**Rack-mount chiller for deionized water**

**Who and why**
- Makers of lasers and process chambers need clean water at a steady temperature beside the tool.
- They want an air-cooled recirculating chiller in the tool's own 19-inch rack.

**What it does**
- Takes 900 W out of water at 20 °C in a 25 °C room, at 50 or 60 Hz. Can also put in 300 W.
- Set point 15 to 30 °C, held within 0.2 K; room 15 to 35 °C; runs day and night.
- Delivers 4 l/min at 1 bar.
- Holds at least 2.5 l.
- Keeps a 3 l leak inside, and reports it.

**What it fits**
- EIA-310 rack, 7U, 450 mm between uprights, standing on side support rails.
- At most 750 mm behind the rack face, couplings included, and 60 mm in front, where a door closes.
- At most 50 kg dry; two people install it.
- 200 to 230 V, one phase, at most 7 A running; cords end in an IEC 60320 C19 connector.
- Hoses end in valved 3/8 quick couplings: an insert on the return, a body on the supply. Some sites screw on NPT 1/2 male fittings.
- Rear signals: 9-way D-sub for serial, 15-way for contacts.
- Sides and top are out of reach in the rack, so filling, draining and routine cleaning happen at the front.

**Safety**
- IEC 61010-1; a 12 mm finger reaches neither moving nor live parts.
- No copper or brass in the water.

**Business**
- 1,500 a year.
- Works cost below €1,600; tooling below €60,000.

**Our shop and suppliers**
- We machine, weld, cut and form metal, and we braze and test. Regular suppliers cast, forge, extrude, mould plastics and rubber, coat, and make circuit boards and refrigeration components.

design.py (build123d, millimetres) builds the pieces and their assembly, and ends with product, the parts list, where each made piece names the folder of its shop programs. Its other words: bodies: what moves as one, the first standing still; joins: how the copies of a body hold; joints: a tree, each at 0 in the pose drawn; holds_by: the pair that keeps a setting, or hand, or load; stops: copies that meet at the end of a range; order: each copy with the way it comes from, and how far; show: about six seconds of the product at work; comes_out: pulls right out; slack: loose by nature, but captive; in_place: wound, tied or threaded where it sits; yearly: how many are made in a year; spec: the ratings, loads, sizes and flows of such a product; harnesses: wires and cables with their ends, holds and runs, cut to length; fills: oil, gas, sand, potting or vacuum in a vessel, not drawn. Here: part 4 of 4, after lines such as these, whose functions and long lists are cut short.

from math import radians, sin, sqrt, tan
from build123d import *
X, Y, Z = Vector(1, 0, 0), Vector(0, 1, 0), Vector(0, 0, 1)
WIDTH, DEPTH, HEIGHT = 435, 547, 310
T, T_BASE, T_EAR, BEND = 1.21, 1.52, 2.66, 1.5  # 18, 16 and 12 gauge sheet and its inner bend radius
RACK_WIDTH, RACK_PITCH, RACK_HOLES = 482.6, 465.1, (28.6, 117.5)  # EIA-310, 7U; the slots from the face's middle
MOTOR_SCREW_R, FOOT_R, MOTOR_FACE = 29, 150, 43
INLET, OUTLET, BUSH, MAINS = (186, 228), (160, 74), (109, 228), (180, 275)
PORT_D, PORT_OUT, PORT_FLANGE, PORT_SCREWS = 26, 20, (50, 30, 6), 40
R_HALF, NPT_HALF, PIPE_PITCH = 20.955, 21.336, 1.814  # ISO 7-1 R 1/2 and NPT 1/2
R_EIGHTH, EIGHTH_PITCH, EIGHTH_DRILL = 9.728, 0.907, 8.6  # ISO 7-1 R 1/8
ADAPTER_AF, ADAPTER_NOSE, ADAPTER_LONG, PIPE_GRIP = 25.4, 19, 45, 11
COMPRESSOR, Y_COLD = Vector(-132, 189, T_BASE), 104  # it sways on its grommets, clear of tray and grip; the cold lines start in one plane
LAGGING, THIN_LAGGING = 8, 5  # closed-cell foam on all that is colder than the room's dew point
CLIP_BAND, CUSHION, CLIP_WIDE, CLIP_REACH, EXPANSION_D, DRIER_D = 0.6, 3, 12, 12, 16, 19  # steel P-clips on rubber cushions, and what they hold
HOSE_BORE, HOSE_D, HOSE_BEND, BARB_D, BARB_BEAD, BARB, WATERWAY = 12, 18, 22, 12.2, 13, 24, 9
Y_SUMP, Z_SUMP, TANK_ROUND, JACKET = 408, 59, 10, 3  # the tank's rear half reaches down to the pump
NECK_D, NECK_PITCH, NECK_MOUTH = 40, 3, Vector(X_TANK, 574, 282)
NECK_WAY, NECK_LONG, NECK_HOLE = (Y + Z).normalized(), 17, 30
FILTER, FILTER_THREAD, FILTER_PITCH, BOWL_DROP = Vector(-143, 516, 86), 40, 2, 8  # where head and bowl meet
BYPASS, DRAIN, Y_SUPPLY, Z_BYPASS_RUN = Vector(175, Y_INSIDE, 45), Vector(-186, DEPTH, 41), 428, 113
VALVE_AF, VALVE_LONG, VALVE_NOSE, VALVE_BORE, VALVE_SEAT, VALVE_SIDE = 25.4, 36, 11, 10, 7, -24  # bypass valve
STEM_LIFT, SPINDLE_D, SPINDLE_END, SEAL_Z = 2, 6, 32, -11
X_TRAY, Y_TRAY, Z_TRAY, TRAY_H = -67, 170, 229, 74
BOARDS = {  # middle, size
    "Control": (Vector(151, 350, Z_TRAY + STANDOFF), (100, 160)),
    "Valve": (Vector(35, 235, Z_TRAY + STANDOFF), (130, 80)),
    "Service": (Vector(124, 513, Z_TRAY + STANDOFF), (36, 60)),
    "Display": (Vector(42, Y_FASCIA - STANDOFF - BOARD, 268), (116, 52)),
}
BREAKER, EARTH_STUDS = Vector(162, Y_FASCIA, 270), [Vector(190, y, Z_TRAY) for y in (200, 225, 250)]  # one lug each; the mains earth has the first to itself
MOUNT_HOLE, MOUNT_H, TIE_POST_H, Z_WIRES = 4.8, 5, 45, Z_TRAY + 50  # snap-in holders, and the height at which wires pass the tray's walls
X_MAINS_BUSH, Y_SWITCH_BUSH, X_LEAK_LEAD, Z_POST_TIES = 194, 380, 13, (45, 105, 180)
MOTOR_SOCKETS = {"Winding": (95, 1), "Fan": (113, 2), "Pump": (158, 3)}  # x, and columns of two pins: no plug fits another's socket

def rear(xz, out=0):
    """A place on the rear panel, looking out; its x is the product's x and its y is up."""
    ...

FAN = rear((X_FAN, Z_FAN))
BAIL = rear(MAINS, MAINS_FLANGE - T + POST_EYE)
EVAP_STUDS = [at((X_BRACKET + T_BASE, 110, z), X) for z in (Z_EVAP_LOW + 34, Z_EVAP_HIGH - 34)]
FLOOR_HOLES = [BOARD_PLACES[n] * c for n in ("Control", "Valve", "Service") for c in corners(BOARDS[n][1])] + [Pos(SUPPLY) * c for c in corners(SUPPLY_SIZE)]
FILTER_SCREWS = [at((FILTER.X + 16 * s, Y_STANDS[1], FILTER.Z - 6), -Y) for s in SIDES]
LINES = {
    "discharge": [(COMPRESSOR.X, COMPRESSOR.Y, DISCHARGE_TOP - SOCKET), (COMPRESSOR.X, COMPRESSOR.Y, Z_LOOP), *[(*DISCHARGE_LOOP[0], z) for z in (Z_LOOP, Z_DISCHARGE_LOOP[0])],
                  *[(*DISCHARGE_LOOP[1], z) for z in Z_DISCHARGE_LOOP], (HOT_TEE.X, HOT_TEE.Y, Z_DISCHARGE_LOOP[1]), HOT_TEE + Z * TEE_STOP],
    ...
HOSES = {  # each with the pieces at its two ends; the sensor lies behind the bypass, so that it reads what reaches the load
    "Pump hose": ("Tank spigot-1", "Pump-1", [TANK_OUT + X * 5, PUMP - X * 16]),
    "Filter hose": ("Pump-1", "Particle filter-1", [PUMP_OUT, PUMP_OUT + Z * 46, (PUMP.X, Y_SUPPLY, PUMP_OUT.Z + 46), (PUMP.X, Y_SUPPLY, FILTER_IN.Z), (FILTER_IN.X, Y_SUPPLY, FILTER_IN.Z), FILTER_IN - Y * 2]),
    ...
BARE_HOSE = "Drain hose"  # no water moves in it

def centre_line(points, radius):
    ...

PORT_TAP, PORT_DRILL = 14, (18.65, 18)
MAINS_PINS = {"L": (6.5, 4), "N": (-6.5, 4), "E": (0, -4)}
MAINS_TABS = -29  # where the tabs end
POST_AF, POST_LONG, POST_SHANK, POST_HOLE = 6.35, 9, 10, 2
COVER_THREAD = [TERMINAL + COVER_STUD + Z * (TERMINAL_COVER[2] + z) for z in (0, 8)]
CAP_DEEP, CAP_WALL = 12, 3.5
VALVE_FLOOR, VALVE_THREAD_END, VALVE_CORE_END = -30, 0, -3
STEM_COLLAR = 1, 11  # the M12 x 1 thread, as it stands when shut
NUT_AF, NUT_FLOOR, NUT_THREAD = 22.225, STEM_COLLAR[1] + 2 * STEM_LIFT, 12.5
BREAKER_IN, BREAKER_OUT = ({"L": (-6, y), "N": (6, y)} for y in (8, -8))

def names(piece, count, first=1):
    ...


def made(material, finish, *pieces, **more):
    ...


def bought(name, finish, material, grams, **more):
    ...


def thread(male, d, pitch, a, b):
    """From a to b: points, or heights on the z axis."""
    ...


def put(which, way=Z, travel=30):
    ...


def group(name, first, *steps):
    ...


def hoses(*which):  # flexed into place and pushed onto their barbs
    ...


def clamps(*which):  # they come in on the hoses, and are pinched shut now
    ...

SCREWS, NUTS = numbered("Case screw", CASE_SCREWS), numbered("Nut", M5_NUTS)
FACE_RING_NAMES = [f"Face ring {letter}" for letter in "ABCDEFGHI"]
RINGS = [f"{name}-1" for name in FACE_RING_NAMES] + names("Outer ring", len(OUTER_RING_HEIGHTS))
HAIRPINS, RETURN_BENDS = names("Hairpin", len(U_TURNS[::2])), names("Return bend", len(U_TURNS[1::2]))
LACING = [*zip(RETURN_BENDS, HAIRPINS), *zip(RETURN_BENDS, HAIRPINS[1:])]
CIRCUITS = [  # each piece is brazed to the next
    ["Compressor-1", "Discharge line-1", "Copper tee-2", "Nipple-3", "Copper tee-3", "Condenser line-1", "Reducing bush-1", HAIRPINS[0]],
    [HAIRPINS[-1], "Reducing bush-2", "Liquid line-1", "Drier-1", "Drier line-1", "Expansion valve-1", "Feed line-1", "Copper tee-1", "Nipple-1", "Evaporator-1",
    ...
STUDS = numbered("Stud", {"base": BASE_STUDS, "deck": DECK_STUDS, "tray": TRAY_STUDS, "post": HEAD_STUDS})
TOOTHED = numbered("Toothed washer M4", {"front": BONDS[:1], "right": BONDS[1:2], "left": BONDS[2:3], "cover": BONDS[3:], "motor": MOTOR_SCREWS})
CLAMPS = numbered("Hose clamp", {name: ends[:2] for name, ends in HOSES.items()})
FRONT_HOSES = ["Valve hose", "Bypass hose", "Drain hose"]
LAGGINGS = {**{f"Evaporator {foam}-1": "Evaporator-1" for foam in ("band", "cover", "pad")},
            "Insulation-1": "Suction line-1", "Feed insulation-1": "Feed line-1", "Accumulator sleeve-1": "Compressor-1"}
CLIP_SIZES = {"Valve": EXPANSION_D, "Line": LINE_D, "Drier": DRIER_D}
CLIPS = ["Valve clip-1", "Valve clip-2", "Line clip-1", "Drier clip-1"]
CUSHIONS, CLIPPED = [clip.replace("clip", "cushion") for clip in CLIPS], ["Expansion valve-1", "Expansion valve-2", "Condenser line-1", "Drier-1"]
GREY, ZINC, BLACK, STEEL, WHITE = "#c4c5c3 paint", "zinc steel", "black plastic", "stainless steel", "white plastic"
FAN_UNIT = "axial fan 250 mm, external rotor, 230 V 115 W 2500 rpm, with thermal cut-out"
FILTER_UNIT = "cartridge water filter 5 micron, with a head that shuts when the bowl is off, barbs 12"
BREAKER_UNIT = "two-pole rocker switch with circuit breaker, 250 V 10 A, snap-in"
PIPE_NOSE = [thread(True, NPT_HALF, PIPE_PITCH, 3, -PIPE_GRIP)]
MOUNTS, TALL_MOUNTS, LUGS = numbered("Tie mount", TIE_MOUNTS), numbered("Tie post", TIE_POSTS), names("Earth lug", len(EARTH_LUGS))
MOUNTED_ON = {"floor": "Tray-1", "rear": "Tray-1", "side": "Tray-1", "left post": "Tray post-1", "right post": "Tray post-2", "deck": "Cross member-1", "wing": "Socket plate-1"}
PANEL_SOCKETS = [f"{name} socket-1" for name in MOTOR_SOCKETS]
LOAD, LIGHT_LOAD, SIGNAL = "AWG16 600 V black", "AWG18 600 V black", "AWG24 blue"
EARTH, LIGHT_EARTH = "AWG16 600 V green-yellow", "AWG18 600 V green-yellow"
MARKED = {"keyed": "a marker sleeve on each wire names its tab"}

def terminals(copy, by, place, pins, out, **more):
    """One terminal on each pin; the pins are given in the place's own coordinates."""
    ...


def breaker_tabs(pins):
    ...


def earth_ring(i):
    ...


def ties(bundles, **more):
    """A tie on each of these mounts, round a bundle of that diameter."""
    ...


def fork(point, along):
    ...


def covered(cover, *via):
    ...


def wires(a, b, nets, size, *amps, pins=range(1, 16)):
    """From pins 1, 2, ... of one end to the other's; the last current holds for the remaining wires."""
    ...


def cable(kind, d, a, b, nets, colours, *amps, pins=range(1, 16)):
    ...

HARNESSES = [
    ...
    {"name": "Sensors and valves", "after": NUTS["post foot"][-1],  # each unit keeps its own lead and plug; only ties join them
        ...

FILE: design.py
     "wires": [*wires("cold", "cold_coil", "+24V COIL0 COIL1 COIL2 COIL3", SIGNAL, 0.17, 0.09), *wires("hot", "hot_coil", "+24V COIL4 COIL5 COIL6 COIL7", SIGNAL, 0.17, 0.09),
               *wires("feed", "feed_bead", "FEED GND", SIGNAL, 0.001), *wires("suction", "suction_bead", "SUCTION GND", SIGNAL, 0.001), *wires("low", "low_cell", "+5V GND LOW", SIGNAL, 0.01),
               *wires("high", "high_switch", "+24V HIGH_OK", SIGNAL, 0.05), *wires("level", "level_switch", "LEVEL GND", SIGNAL, 0.001)],
     "cables": [cable("3x0.14 cable", 3.5, "leak", "leak_sensor", "+24V GND LEAK", "brown blue black", 0.02),
                cable("5x0.14 blue cable", 4.2, "flow", "flow_sensor", "+5V GND FLOW WATER_T WATER_P", "brown blue black white grey", 0.02, pins=(1, 3, 4, 2, 5))]},

    # The earth wire has the most slack, and so would tear off last
    {"name": "Mains inlet", "after": LUGS[0],
     "ends": {"inlet": terminals("Mains inlet-1", "spade 6.3", rear(MAINS, MAINS_TABS - T), MAINS_PINS, Y, **MARKED), "earth": earth_ring(0), "breaker": breaker_tabs(BREAKER_IN)},
     "holds": {"within": fork((X_MAINS_BUSH, Y_TRAY + 12, Z_WIRES), Y), **ties({f"right{i + 1}": 6.2 for i in range(3)})},
     "runs": [covered("sleeve", "inlet", 142, "within"), ["within", 88, (178, 204, 266), (160, 201, 245), "earth"],
              covered("twisted", "within", 59, (197, 210, 274), "right1", 100, "right2", 100, "right3", 70, "breaker")],
     "wires": [["L_IN", "inlet.L", "breaker.L", LOAD, 5.5], ["N_IN", "inlet.N", "breaker.N", LOAD, 5.5], ["PE", "inlet.E", "earth.1", EARTH]]},
]

product = {
    "name": "Rack-mount thermo chiller",
    "yearly": 1500,
    "pieces": {
        **made("galvanised steel DX51D", ZINC, "Base", "Rear panel", "Socket plate", "Tray", "Tray post", "End plate", "Evaporator bracket", "Tank stand",
               "Sump stand", "Cross member", "Valve bracket", "Pipe post"),
        **made("steel DC01", GREY, "Front panel", "Right panel", "Left panel", "Top cover", "Grille", "Filter hatch"),
        **made("steel DC01", "#a9aaa8 paint", "Rack ear"),
        **made("stainless steel 304", STEEL, "Handle"),  # polished
        **made("cold-heading steel C10C", "#141416 paint", "Guard arm", "Guard spoke", "Outer ring", *FACE_RING_NAMES),
        **made("brass C360", "nickel", "Retainer post", threads=[thread(True, 3, 0.5, 0, -POST_SHANK)]),
        **made("stainless steel 304", STEEL, "Valve nut", threads=[thread(False, 18, 1.5, T, NUT_THREAD)]),
        **made("stainless spring steel 301", STEEL, "Plug retainer"),
        **made("stainless steel 316", STEEL, "Drain port"),
        **made("stainless steel 316", STEEL, "Water port", threads=[thread(False, R_HALF, PIPE_PITCH, PORT_OUT, PORT_OUT - PORT_TAP)]),
        **made("stainless steel 316", STEEL, "Valve body", threads=[thread(True, 18, 1.5, VALVE_NOSE, 2.5), thread(False, 12, 1, VALVE_NOSE, VALVE_THREAD_END)]),
        **made("stainless steel 304", STEEL, "Valve stem", threads=[thread(True, 12, 1, *STEM_COLLAR)]),
        **made("aluminium 1050-H14", "aluminium", "Fin pack"),
        **made("copper", "copper", "Hairpin", set=True),
        **made("copper", "copper", "Return bend", "Nipple", *[f"{name.capitalize()} line" for name in LINES]),
        **made("ABS", BLACK, "Grip"),
        **made("ABS", "#24408e plastic", "Bypass knob"),
        **made("HDPE", WHITE, "Tank"),
        **made("PP", WHITE, "Fill cap", threads=[thread(False, NECK_D, NECK_PITCH, 0, CAP_DEEP)]),
        **made("PET", "#24408e plastic", "Keypad film"),
        **made("PET", "clear", "Keypad overlay", flexible=True),
        **made("FR4", "green plastic", *[f"{name} board" for name in BOARDS]),
        "Dust filter": bought("air filter mat, open-cell foam 30 ppi, 4 thick", "dark grey plastic", "foam", 6),
        "Fan stator": bought(FAN_UNIT, "aluminium", "aluminium A380", 400,
                             threads=[thread(False, 4, 0.7, p.position + Z * MOTOR_FACE, p.position + Z * (MOTOR_FACE - 11)) for p in PolarLocations(MOTOR_SCREW_R, 4, 45)]),
        "Fan lead cover": bought(FAN_UNIT, BLACK, "PA6-GF30 V0", 8),
        "Fan rotor": bought(FAN_UNIT, "#101012 paint", "steel DC01", 1500),
        "Cable tie": bought("cable tie 4 x 100", BLACK, "PA6", 1, flexible=True),
        "Fan lead grommet": bought("snap-in strain relief grommet for two 6 leads in a 19 hole", BLACK, "PA6", 3),
        "Cable bush": bought("snap-in cable grommet for a 19 hole", BLACK, "PA6", 2),
        "Edge saddle": bought("locking edge saddle, a clip-on cable grommet for a notch 30 x 30", BLACK, "PA6 V0", 2),
        "Tie mount": bought("snap-in cable tie mount for a 4.8 hole", WHITE, "PA6", 0.5),
        "Tie post": bought("snap-in stand-off cable tie mount 45 high, for a 4.8 hole", WHITE, "PA6", 2),
        **{f"{name} socket": bought(f"Mini-Fit panel connector housing, {2 * columns} way, snap-in, 600 V 9 A", WHITE, "PA6 V0", 3) for name, (_, columns) in MOTOR_SOCKETS.items()},
        "Thread adapter": bought("hexagon pipe adapter, R 1/2 male to NPT 1/2 female", STEEL, "stainless steel 316", 85,
                                 threads=[thread(True, R_HALF, PIPE_PITCH, 0, ADAPTER_NOSE - 3), thread(False, NPT_HALF, PIPE_PITCH, ADAPTER_LONG, ADAPTER_LONG - PORT_TAP)]),
        "Coupling socket": bought("quick coupling body, valved, 3/8 flow, NPT 1/2 male", WHITE, "PP", 38, threads=PIPE_NOSE),
        "Coupling plug": bought("quick coupling insert, valved, 3/8 flow, NPT 1/2 male", WHITE, "PP", 18, threads=PIPE_NOSE),
        "Coupling seal": bought("ORING 15.5x1.8", "black rubber", "rubber EPDM", 0.5),
        "Stem seal": bought("ORING 7.5x1.5", "black rubber", "rubber EPDM", 0.2),
        "Mains inlet": bought("appliance inlet IEC 60320 C20, 250 V 16 A", BLACK, "PA6-GF30 V0", 25),
        "Serial socket": bought("D-sub socket, 9 way, solder cups", "nickel", "steel DC01", 6, inside=BLACK),
        "Contact socket": bought("D-sub socket, 15 way, solder cups", "nickel", "steel DC01", 8, inside=BLACK),
        "Jack screw": bought("D-sub jack screw M3 x 8", "nickel", "brass C360", 1, threads=[thread(True, 3, 0.5, 0, -8)]),
        "Copper tee": bought("copper brazing tee 1/4", "copper", "copper", 6),
        "Suction tee": bought("copper brazing tee 3/8 x 3/8 x 1/4", "copper", "copper", 9),
        "Drier": bought("spun copper filter drier, 1/4 sockets, 45 bar", "copper", "copper", 45),
        "Expansion valve": bought("electronic expansion valve, orifice 1.3, with stepper coil 24 V 4 W", STEEL, "stainless steel 304", 180),
        "Pressure switch": bought("high-pressure switch 41.5 bar, 1/4 copper stub", "brass", "copper", 45),
        "Pressure sensor": bought("pressure sensor 0 to 20 bar, 5 V, 1/4 copper stub", "brass", "copper", 45),
        "Feed thermistor": bought("pipe thermistor 10k with saddle for 1/4 tube", "copper", "copper", 2),
        "Suction thermistor": bought("pipe thermistor 10k with saddle for 3/8 tube", "copper", "copper", 2),
        "Insulation": bought("slit closed-cell pipe insulation 10 x 8 wall", "black rubber", "foam", 20),
        "Feed insulation": bought("slit closed-cell pipe insulation 6 x 8 wall", "black rubber", "foam", 3),
        **{name: bought(f"closed-cell insulating sheet {thick} thick, cut to shape", "black rubber", "foam", grams)
           for name, thick, grams in (*[(f"Evaporator {foam}", LAGGING, 10) for foam in ("band", "cover", "pad")], ("Accumulator sleeve", THIN_LAGGING, 6), ("Tank jacket", JACKET, 30))},
        **{f"{name} clip": bought(f"steel P-clip {d + 2 * CUSHION:.0f} x {CLIP_WIDE}", STEEL, "stainless steel 304", 5, flexible=True) for name, d in CLIP_SIZES.items()},
        **{f"{name} cushion": bought(f"self-adhesive rubber strip {CLIP_WIDE} wide, for a diameter of {d:g}", "black rubber", "rubber EPDM", 2) for name, d in CLIP_SIZES.items()},
        "Reducing bush": bought("copper reducing bush 5/16 to 1/4", "copper", "copper", 1),
        "Mount sleeve": bought("steel spacer sleeve 6.4 x 9 x 22", ZINC, "mild steel S235", 5),
        "Corner seal": bought("bead of polyurethane seam sealant", "#c4c5c3 rubber", "rubber PU", 2),
        "Leak sensor": bought("optical water leak sensor, 24 V, open collector", BLACK, "PP", 25),
        "Compressor": bought("hermetic rotary compressor R410A, 230 V 650 W, with accumulator and overload protector", "black paint", "mild steel S235", 9500,
                             threads=[thread(True, 5, 0.8, *COVER_THREAD)]),
        "Terminal cover": bought("terminal cover 54 x 34 for a hermetic three-pin terminal", BLACK, "PBT-GF30 V0", 10),
        "Compressor mount": bought("compressor mounting grommet 28 x 22", "black rubber", "rubber EPDM", 12),
        "Evaporator": bought("nickel-brazed plate heat exchanger 76 x 190, 18 plates, 45 bar", STEEL, "stainless steel 316", 1400,
                             threads=[thread(True, 5, 0.8, p.position, p.position + X * 9) for p in EVAP_STUDS]),
        "Fill neck": bought("spin-weld threaded filler neck 40 x 3", WHITE, "HDPE", 11, threads=[thread(True, NECK_D, NECK_PITCH, NECK_LONG, NECK_LONG - CAP_DEEP - 2)]),
        "Tank spigot": bought("spin-weld hose barb 12", WHITE, "HDPE", 4),
        "Tank elbow": bought("spin-weld elbow hose barb 12", WHITE, "HDPE", 7),
        "Level switch": bought("float level switch, reed 24 V, in a screw cap 40 x 3", WHITE, "PP", 32, threads=[thread(False, NECK_D, NECK_PITCH, -CAP_DEEP, 0)]),
        "Level seal": bought("flat gasket 26 x 39 x 1.6", "black rubber", "rubber EPDM", 1),
        **{name: bought("lashing strap 12 x 700", BLACK, "PA6", 10, flexible=True) for name in ("Tank strap", "Sump strap")},
        "Particle filter": bought(FILTER_UNIT, WHITE, "PP", 110, threads=[thread(True, FILTER_THREAD, FILTER_PITCH, 0, -BOWL_DROP),
                                  *[thread(False, 4, 0.7, p.position - FILTER + Y * T_BASE, p.position - FILTER + Y * 12) for p in FILTER_SCREWS]]),
        "Filter bowl": bought(FILTER_UNIT, WHITE, "PP", 40, threads=[thread(False, FILTER_THREAD, FILTER_PITCH, 0, -BOWL_DROP - FILTER_PITCH)]),
        "Pump": bought("magnet-drive centrifugal pump, 230 V 150 W, 5 l/min at 1.3 bar, with thermal protector", "dark grey paint", "PP-GF30", 4500),
        "Flow sensor": bought("vortex flow, pressure and temperature sensor 1 to 18 l/min, 5 V, M12 socket, barbs 12", BLACK, "PPS-GF40", 60),
        "Hose tee": bought("barbed hose tee 12", WHITE, "PP", 9),
        **{name: bought(f"formed EPDM hose 12 x 18, {long:.0f} long" + f", in a foam sleeve {THIN_LAGGING} thick" * (name != BARE_HOSE), "black rubber", "rubber EPDM", round(0.19 * long), tube=HOSE_D)
           for name, (*_, way) in HOSES.items() for long in [centre_line(way, HOSE_BEND).length]},  # a hose maker cures the bent ones to shape
        "Hose clamp": bought("ear hose clamp 18", STEEL, "stainless steel 304", 3, flexible=True),
        "Valve barb": bought("hose barb 12 x R 1/8", STEEL, "stainless steel 316", 22, threads=[thread(True, R_EIGHTH, EIGHTH_PITCH, 1, -6)]),
        "Drain plug": bought("hexagon plug R 1/8", STEEL, "stainless steel 316", 9, threads=[thread(True, R_EIGHTH, EIGHTH_PITCH, 1, -6)]),
        "Power supply": bought("open-frame power supply, 230 V in, 24 V 30 W out, fused", "green plastic", "FR4", 150),
        "Run capacitor": bought("motor run capacitor 25 uF 450 V", "aluminium", "aluminium 1050-H14", 130),
        "Fan capacitor": bought("motor run capacitor 3 uF 450 V, box with a fixing tab", BLACK, "PBT-GF30 V0", 25),
        "Capacitor clip": bought("nylon P-clip 45", WHITE, "PA6", 8),
        "Breaker": bought(BREAKER_UNIT, BLACK, "PA6-GF30 V0", 45),
        "Breaker rocker": bought(BREAKER_UNIT, BLACK, "PA6-GF30 V0", 4),
        "Earth lug": bought("earth ring terminal M5", "tin", "copper", 2),
        **{f"Toothed washer M{d}": bought(f"DIN 6798 toothed lock washer M{d}", ZINC, "spring steel", grams) for d, grams in ((4, 0.15), (5, 0.3), (6, 0.4))},
        "Motor washer": bought("DIN 7349 heavy washer M4", ZINC, "mild steel S235", 1),
        "Compressor washer": bought("ISO 7093 large washer M6", ZINC, "mild steel S235", 3),
        **{name: {"bought": size} for name, size in {
            "Case screw": "ISO7045 M4x8", "Handle screw": "ISO7045 M5x12", "Port screw": "ISO7045 M5x8", "Port washer": "ISO7089 M5", "Guard screw": "ISO7045 M6x12",
            "Guard washer": "ISO7089 M6", "Clinch nut": "CLINCH M6", "Motor screw": "ISO7045 M4x12", "Stud": "STUD M5x12", "Nut": "ISO7040 M5",
            "Compressor stud": "STUD M6x35", "Compressor nut": "ISO7040 M6", "Drain nut": "ISO4035 M16x1.5", "Standoff": "STANDOFF M3x8",
            "Display standoff": "STANDOFF M3x8", "Board screw": "ISO7045 M3x6", "Filter screw": "ISO7045 M4x10", "Socket nut": "ISO10511 M3"}.items()},
    },
    "bodies": {"case": ["Base-1"], "rotor": ["Fan rotor-1"], "stem": ["Valve stem-1", "Stem seal-1", "Bypass knob-1"], "cap": ["Fill cap-1"],
               "rocker": ["Breaker rocker-1"], "retainer": ["Plug retainer-1"], "bowl": ["Filter bowl-1"]},
    "joins": [
        *[[stud, "Base-1", "press"] for stud in STUDS["base"] + names("Compressor stud", 3)],
        *[[stud, "Cross member-1", "press"] for stud in STUDS["deck"]],
        *[[post, "Tray-1", "press"] for post in STUDS["tray"] + names("Standoff", len(FLOOR_HOLES)) + names("Display standoff", 4)],
        *[[stud, post, "press"] for stud, post in zip(STUDS["post"], [*names("Tray post", 2), "Pipe post-1"])],
        *[[nut, "Rear panel-1", "press"] for nut in names("Clinch nut", 4)],
        ["Socket plate-1", "Rear panel-1", "weld"], ["Cross member-1", "Base-1", "weld"],  # spot welds
        *[[seal, "Base-1", "glue"] for seal in names("Corner seal", 4)],
        *[[ring, arm, "weld"] for ring in RINGS for arm in names("Guard arm", 4)],  # resistance welds at the crossings
        *[[ring, spoke, "weld"] for ring in RINGS[1:] for spoke in names("Guard spoke", 4)],
        *[[tube, plate, "crimp"] for tube in HAIRPINS for plate in ("Fin pack-1", *names("End plate", 2))],  # the tubes are expanded from inside
        *[[a, b, "solder"] for a, b in LACING + [pair for run in CIRCUITS for pair in zip(run, run[1:])]],  # torch-brazed with hard filler, not soft-soldered
        *[[fitting, "Tank-1", "weld"] for fitting in [*names("Fill neck", 2), "Tank spigot-1", "Tank elbow-1"]],  # spin-welded
        *[[f"{end} strap-1", held, "tie"] for end in ("Tank", "Sump") for held in ("Tank jacket-1", f"{end} stand-1")],
        *[[foam, cold, "glue"] for foam, cold in LAGGINGS.items()],
        *[[cushion, other, how] for others, how in ((CLIPS, "clamp"), (CLIPPED, "glue")) for cushion, other in zip(CUSHIONS, others)],
        *[[f"{name}-1", other, "clamp"] for name, ends in HOSES.items() for other in (*ends[:2], *CLAMPS[name])],
        *[[fitting, "Tray-1", "snap"] for fitting in [*names("Cable bush", 2), *PANEL_SOCKETS]],
        *[[mount, MOUNTED_ON[face], "snap"] for named in (MOUNTS, TALL_MOUNTS) for face in named for mount in named[face]],
        *[[saddle, "Tray-1", "clamp"] for saddle in names("Edge saddle", 3)],
        ["Fan lead grommet-1", "Rear panel-1", "snap"], ["Grip-1", "Right panel-1", "snap"], ["Grip-2", "Left panel-1", "snap"], ["Breaker-1", "Tray-1", "snap"],
        ["Bypass knob-1", "Valve stem-1", "press"], ["Keypad film-1", "Tray-1", "glue"], ["Keypad overlay-1", "Keypad film-1", "glue"], ["Dust filter-1", "Grille-1", "glue"],
        ["Feed thermistor-1", "Nipple-1", "glue"], ["Suction thermistor-1", "Vapour line-1", "glue"], ["Capacitor clip-1", "Run capacitor-1", "clamp"],
        ["Cable tie-1", "Guard spoke-1", "tie"],
    ],
    "joints": [
        {"name": "fan", "type": "hinge", "on": "case", "moves": "rotor", "at": FAN.position, "axis": -Y},
        {"name": "bypass", "type": "screw", "on": "case", "moves": "stem", "at": BYPASS, "axis": Y, "pitch": 1, "range": [-360 * STEM_LIFT, 360 * STEM_LIFT]},
        {"name": "cap", "type": "screw", "on": "case", "moves": "cap", "at": NECK_MOUTH, "axis": NECK_WAY, "pitch": NECK_PITCH, "range": [0, 360 * CAP_DEEP / NECK_PITCH], "comes_out": True},
        {"name": "filter", "type": "screw", "on": "case", "moves": "bowl", "at": FILTER, "axis": -Z, "pitch": FILTER_PITCH, "range": [0, 360 * BOWL_DROP / FILTER_PITCH], "comes_out": True},
        {"name": "power", "type": "hinge", "on": "case", "moves": "rocker", "at": BREAKER, "axis": -X, "range": [0, 24], "holds_by": ["Breaker-1", "Breaker rocker-1"]},
        {"name": "retainer", "type": "hinge", "on": "case", "moves": "retainer", "at": BAIL.position, "axis": -X, "slack": True},
    ],
    "stops": [{"joint": "bypass", "at": -360 * STEM_LIFT, "between": ["Valve stem-1", "Valve body-1"]},
              {"joint": "bypass", "at": 360 * STEM_LIFT, "between": ["Valve stem-1", "Valve nut-1"]},
              {"joint": "cap", "at": 0, "between": ["Fill cap-1", "Fill neck-1"]},
              {"joint": "filter", "at": 0, "between": ["Filter bowl-1", "Particle filter-1"]}],
    "harnesses": HARNESSES,
    "order": [
        group("guard", names("Guard arm", 4) + names("Guard spoke", 4), put(RINGS[:10], -Y), put(RINGS[10:], Y, 60)),
        group("condenser", "Fin pack-1", put("End plate-1", -X), put("End plate-2", X), put(HAIRPINS, X, 250), put(RETURN_BENDS + names("Reducing bush", 2), -X)),
        group("piping", "Copper tee-1", put("Nipple-1", X), put("Nipple-2"), put("Expansion valve-2"), put("Feed line-1", -X), put("Expansion valve-1"),
              put(["Drier line-1", "Hot gas line-1"], Y), put(["Drier-1", "Copper tee-2"], Y), put(["Liquid line-1", "Nipple-3"], Y), put("Copper tee-3", Y),
              put("Condenser line-1", Y), put("Pressure switch-1")),
        group("deck", "Cross member-1", put(STUDS["deck"], -Z, 40)),
        group("base", "Base-1", put(STUDS["base"] + names("Compressor stud", 3), -Z, 40), put("@deck", Z, 40), {"put": names("Corner seal", 4), "in_place": "poured"}, put(MOUNTS["deck"])),
        {"put": ["@base"]}, put("@condenser"), put(NUTS["plate"]), put(["Evaporator bracket-1", "Valve bracket-1"]), put(NUTS["bracket"]),
        group("evaporator", "Evaporator-1", put("Evaporator pad-1", X, 40)), put("@evaporator", -X), put(NUTS["evaporator"], X),
        group("pipe post", "Pipe post-1", put(STUDS["post"][2:], -Z)), put("@pipe post"), put(NUTS["pipe post"]),
        {"put": ["@piping"], "path": [X * -32, Z * 260]}, put("Vapour line-1", -X), put("Suction tee-1"), put("Pressure sensor-1", X),
        put(CUSHIONS[:2], X, 22), put(CUSHIONS[2], Z, 14), put(CUSHIONS[3], -Z, 25), {"put": CLIPS, "in_place": "opened"}, put(SCREWS["valve clip"], Y), put(SCREWS["post clip"], -X),
        group("compressor", "Compressor-1", put(names("Compressor mount", 3), -Z), put(names("Mount sleeve", 3), -Z)),
        put("@compressor", Z, 300), put(names("Compressor washer", 3)), put(names("Compressor nut", 3)), put(["Discharge line-1", "Suction line-1"], Z, 240),
        put("Feed thermistor-1", Z, 15), put("Suction thermistor-1", Y, 15), put("Evaporator cover-1", Y, 100), put("Feed insulation-1", Y),
        *[{"put": [foam], "in_place": "wound"} for foam in ("Evaporator band-1", "Insulation-1", "Accumulator sleeve-1")],
        put(["Sump stand-1", "Tank stand-1"]), put(NUTS["stand"]), put(["Particle filter-1", "Filter bowl-1"], Y, 80), put(names("Filter screw", 2), -Y),
        put(["Pump-1", "Leak sensor-1"], Z, 260), put(NUTS["pump"]), put("Pump hose-1", -X),
        group("tank", "Tank-1", put("Tank elbow-1", -Z), put("Tank spigot-1", X), put("Fill neck-1", NECK_WAY), put("Fill neck-2"),
              {"put": ["Tank jacket-1"], "in_place": "wound"}, put("Level seal-1"), put("Level switch-1", Z, 140), put("Sump hose-1", X), put("Hose tee-3", X), clamps("Sump hose")),
        put("@tank", -X, 140), {"put": ["Tank strap-1", "Sump strap-1"], "in_place": "tied"},
        group("fan", "@guard", put(["Fan stator-1", "Fan lead cover-1", "Fan rotor-1"], Y, 80), put(names("Motor washer", 4), -Y), put(TOOTHED["motor"], -Y),
              put(names("Motor screw", 4), -Y), {"put": ["Cable tie-1"], "in_place": "tied"}),
        group("rear", "Rear panel-1", put("Socket plate-1", Y), put(names("Clinch nut", 4), Y), put(names("Water port", 2), Y), put(names("Port washer", 4), -Y),
              put(names("Port screw", 4), -Y), put(["Mains inlet-1", "Serial socket-1", "Contact socket-1", "Fan lead grommet-1"], -Y, 40),
              put(names("Retainer post", 2) + names("Jack screw", 4), -Y), put(names("Socket nut", 6), Y), put(MOUNTS["wing"], X, 10),
              {"put": ["Plug retainer-1"], "in_place": "opened"},  # its legs are squeezed together, and spring out into the posts
              put("@fan", -Y, 50), put(names("Guard washer", 4), -Y), put(names("Toothed washer M6", 4), -Y), put(names("Guard screw", 4), -Y)),
        put("@rear", -Y, 60), put(SCREWS["bracket"], -Y),
        put(["Inlet hose-1", "Outlet hose-1"], Y), put(["Hose tee-2", "Flow sensor-1"], Y), *hoses("Filter hose", "Supply hose", "Return hose", "Tank hose"),
        put("Hose tee-1", X), *hoses("Sensor hose"), put("Valve hose-1", Y), clamps(*[name for name in HOSES if name not in ("Sump hose", *FRONT_HOSES)]),
        group("tray", "Tray-1", put(STUDS["tray"][:-1] + names("Standoff", len(FLOOR_HOLES)), -Z), put(STUDS["tray"][-1:], -Y), put(names("Display standoff", 4), Y),
              put("Fan capacitor-1", Y), put(NUTS["fan"], Y), put("Display board-1", -Y), put(names("Board screw", 4, len(FLOOR_HOLES) + 1), -Y),
              put(["Cable bush-1", *MOUNTS["rear"], *TALL_MOUNTS["rear"]], -Y), put(["Cable bush-2", *TALL_MOUNTS["side"]], -X), put(names("Edge saddle", 3) + MOUNTS["floor"] + TALL_MOUNTS["floor"], Z, 40),
              put(["Control board-1", "Valve board-1", "Service board-1", "Power supply-1"], Z, 80), put(names("Board screw", len(FLOOR_HOLES))),
              group("capacitor", "Run capacitor-1", put("Capacitor clip-1", Y, 60)), put("@capacitor", Z, 80), put(NUTS["capacitor"]),
              put("Keypad film-1", Y), put("Keypad overlay-1", Y), put(["Breaker-1", "Breaker rocker-1"], Y, 60),
              put(PANEL_SOCKETS, Y, 15), put(LUGS[1:]), put(names("Toothed washer M5", 2, 2)), put(NUTS["earth"][1:])),
        group("posts", names("Tray post", 2), put(STUDS["post"][:2], -Z), put(MOUNTS["left post"], -Y), put(MOUNTS["right post"], Y)), put("@posts", Z, 300), put(NUTS["post foot"]),
        put("@tray", Z, 90), put(NUTS["post head"]), put(LUGS[0]), put("Toothed washer M5-1"), put(NUTS["earth"][0]), put("Terminal cover-1"), put(NUTS["terminal"]),
        group("stem", "Valve stem-1", put("Stem seal-1", -Y)),
        group("front", "Front panel-1", put("Valve body-1", -Y), put("Valve barb-1", Z, 12), put("@stem", Y, 50), put("Valve nut-1", Y, 40), put("Bypass knob-1", Y),
              put("Drain port-1", Y, 50), put("Drain nut-1", -Y, 40), put("Drain plug-1", Y), put(names("Rack ear", 2), Y),
              put(names("Handle", 2), Y), put(names("Handle screw", 4), -Y)),
        put("@front", Y, 90), put(TOOTHED["front"], Y), put(SCREWS["front"], Y),
        *hoses(*FRONT_HOSES[1:]), clamps(*FRONT_HOSES),
        group("grille", "Grille-1", put("Dust filter-1", -Y)), put("@grille", Y), put("Filter hatch-1", Y), put(SCREWS["grille"], Y), put("Fill cap-1", NECK_WAY),
        put("Right panel-1", X), put("Grip-1", X), put(TOOTHED["right"], X), put(SCREWS["right"], X),
        put("Left panel-1", -X), put("Grip-2", -X), put(TOOTHED["left"], -X), put(SCREWS["left"], -X), put(SCREWS["ear"], Y),
        put("Top cover-1"), put(SCREWS["cover rear"], -Y), put(SCREWS["cover right"], X), put(TOOTHED["cover"], -X), put(SCREWS["cover left"], -X),
        put(names("Thread adapter", 2), -Y), put(["Coupling socket-1", "Coupling plug-1"], -Y), put("Coupling seal-1", -Y),  # the seal comes on its plug
    ],
    "show": [{"move": {"power": 24}, "seconds": 0.5}, {"light": True, "seconds": 0.5}, {"move": {"fan": 1440}, "seconds": 2.5, "steady": True},
             {"move": {"fan": 2880, "bypass": -360 * STEM_LIFT}, "seconds": 2.5, "steady": True}],
    "fills": [{"in": "Tank-1", "of": "water", "litres": 3.2}],  # the 0.36 kg of R410A in the brazed circuit is left out
    "spec": {
        "size": [RACK_WIDTH, None, HEIGHT], "grams": 40000, "volts": 230, "watts": 1100, "ip": 20, "rpm": 2500, "bar": 3, "range_c": [10, 35],  # watts from the mains; bar and degrees of the water
        "mates": [["Rack ear-1", "rack 19"], *[[a, "NPT 1/2"] for a in names("Thread adapter", 2)]],
        "meets": ["deionized water"],
        "wetted": ["Tank-1", "Pump-1", "Particle filter-1", "Flow sensor-1", "Evaporator-1", "Valve body-1", "Valve stem-1", "Drain port-1", *names("Water port", 2), *names("Thread adapter", 2),
                   *names("Fill neck", 2), "Fill cap-1", "Level switch-1", "Level seal-1", "Filter bowl-1", "Stem seal-1", "Valve barb-1", "Drain plug-1", "Coupling socket-1", "Coupling plug-1", "Coupling seal-1",
                   "Tank spigot-1", "Tank elbow-1", *names("Hose tee", 3), *[f"{name}-1" for name in HOSES]],
        "flows": [{"of": "water", "bar": 3, "in": (INLET[0], -100, INLET[1]), "out": (OUTLET[0], -85, OUTLET[1]), "bore": 8},
                  {"of": "refrigerant", "bar": 41.5, "in": COMPRESSOR + Z * 220, "out": (COMPRESSOR.X, Y_COLD, 180), "bore": 4}],
        "loads": [{"on": handle, "newtons": 200, "way": Y} for handle in names("Handle", 2)] + [{"on": grip, "newtons": 210, "way": Z} for grip in names("Grip", 2)],
    },
}
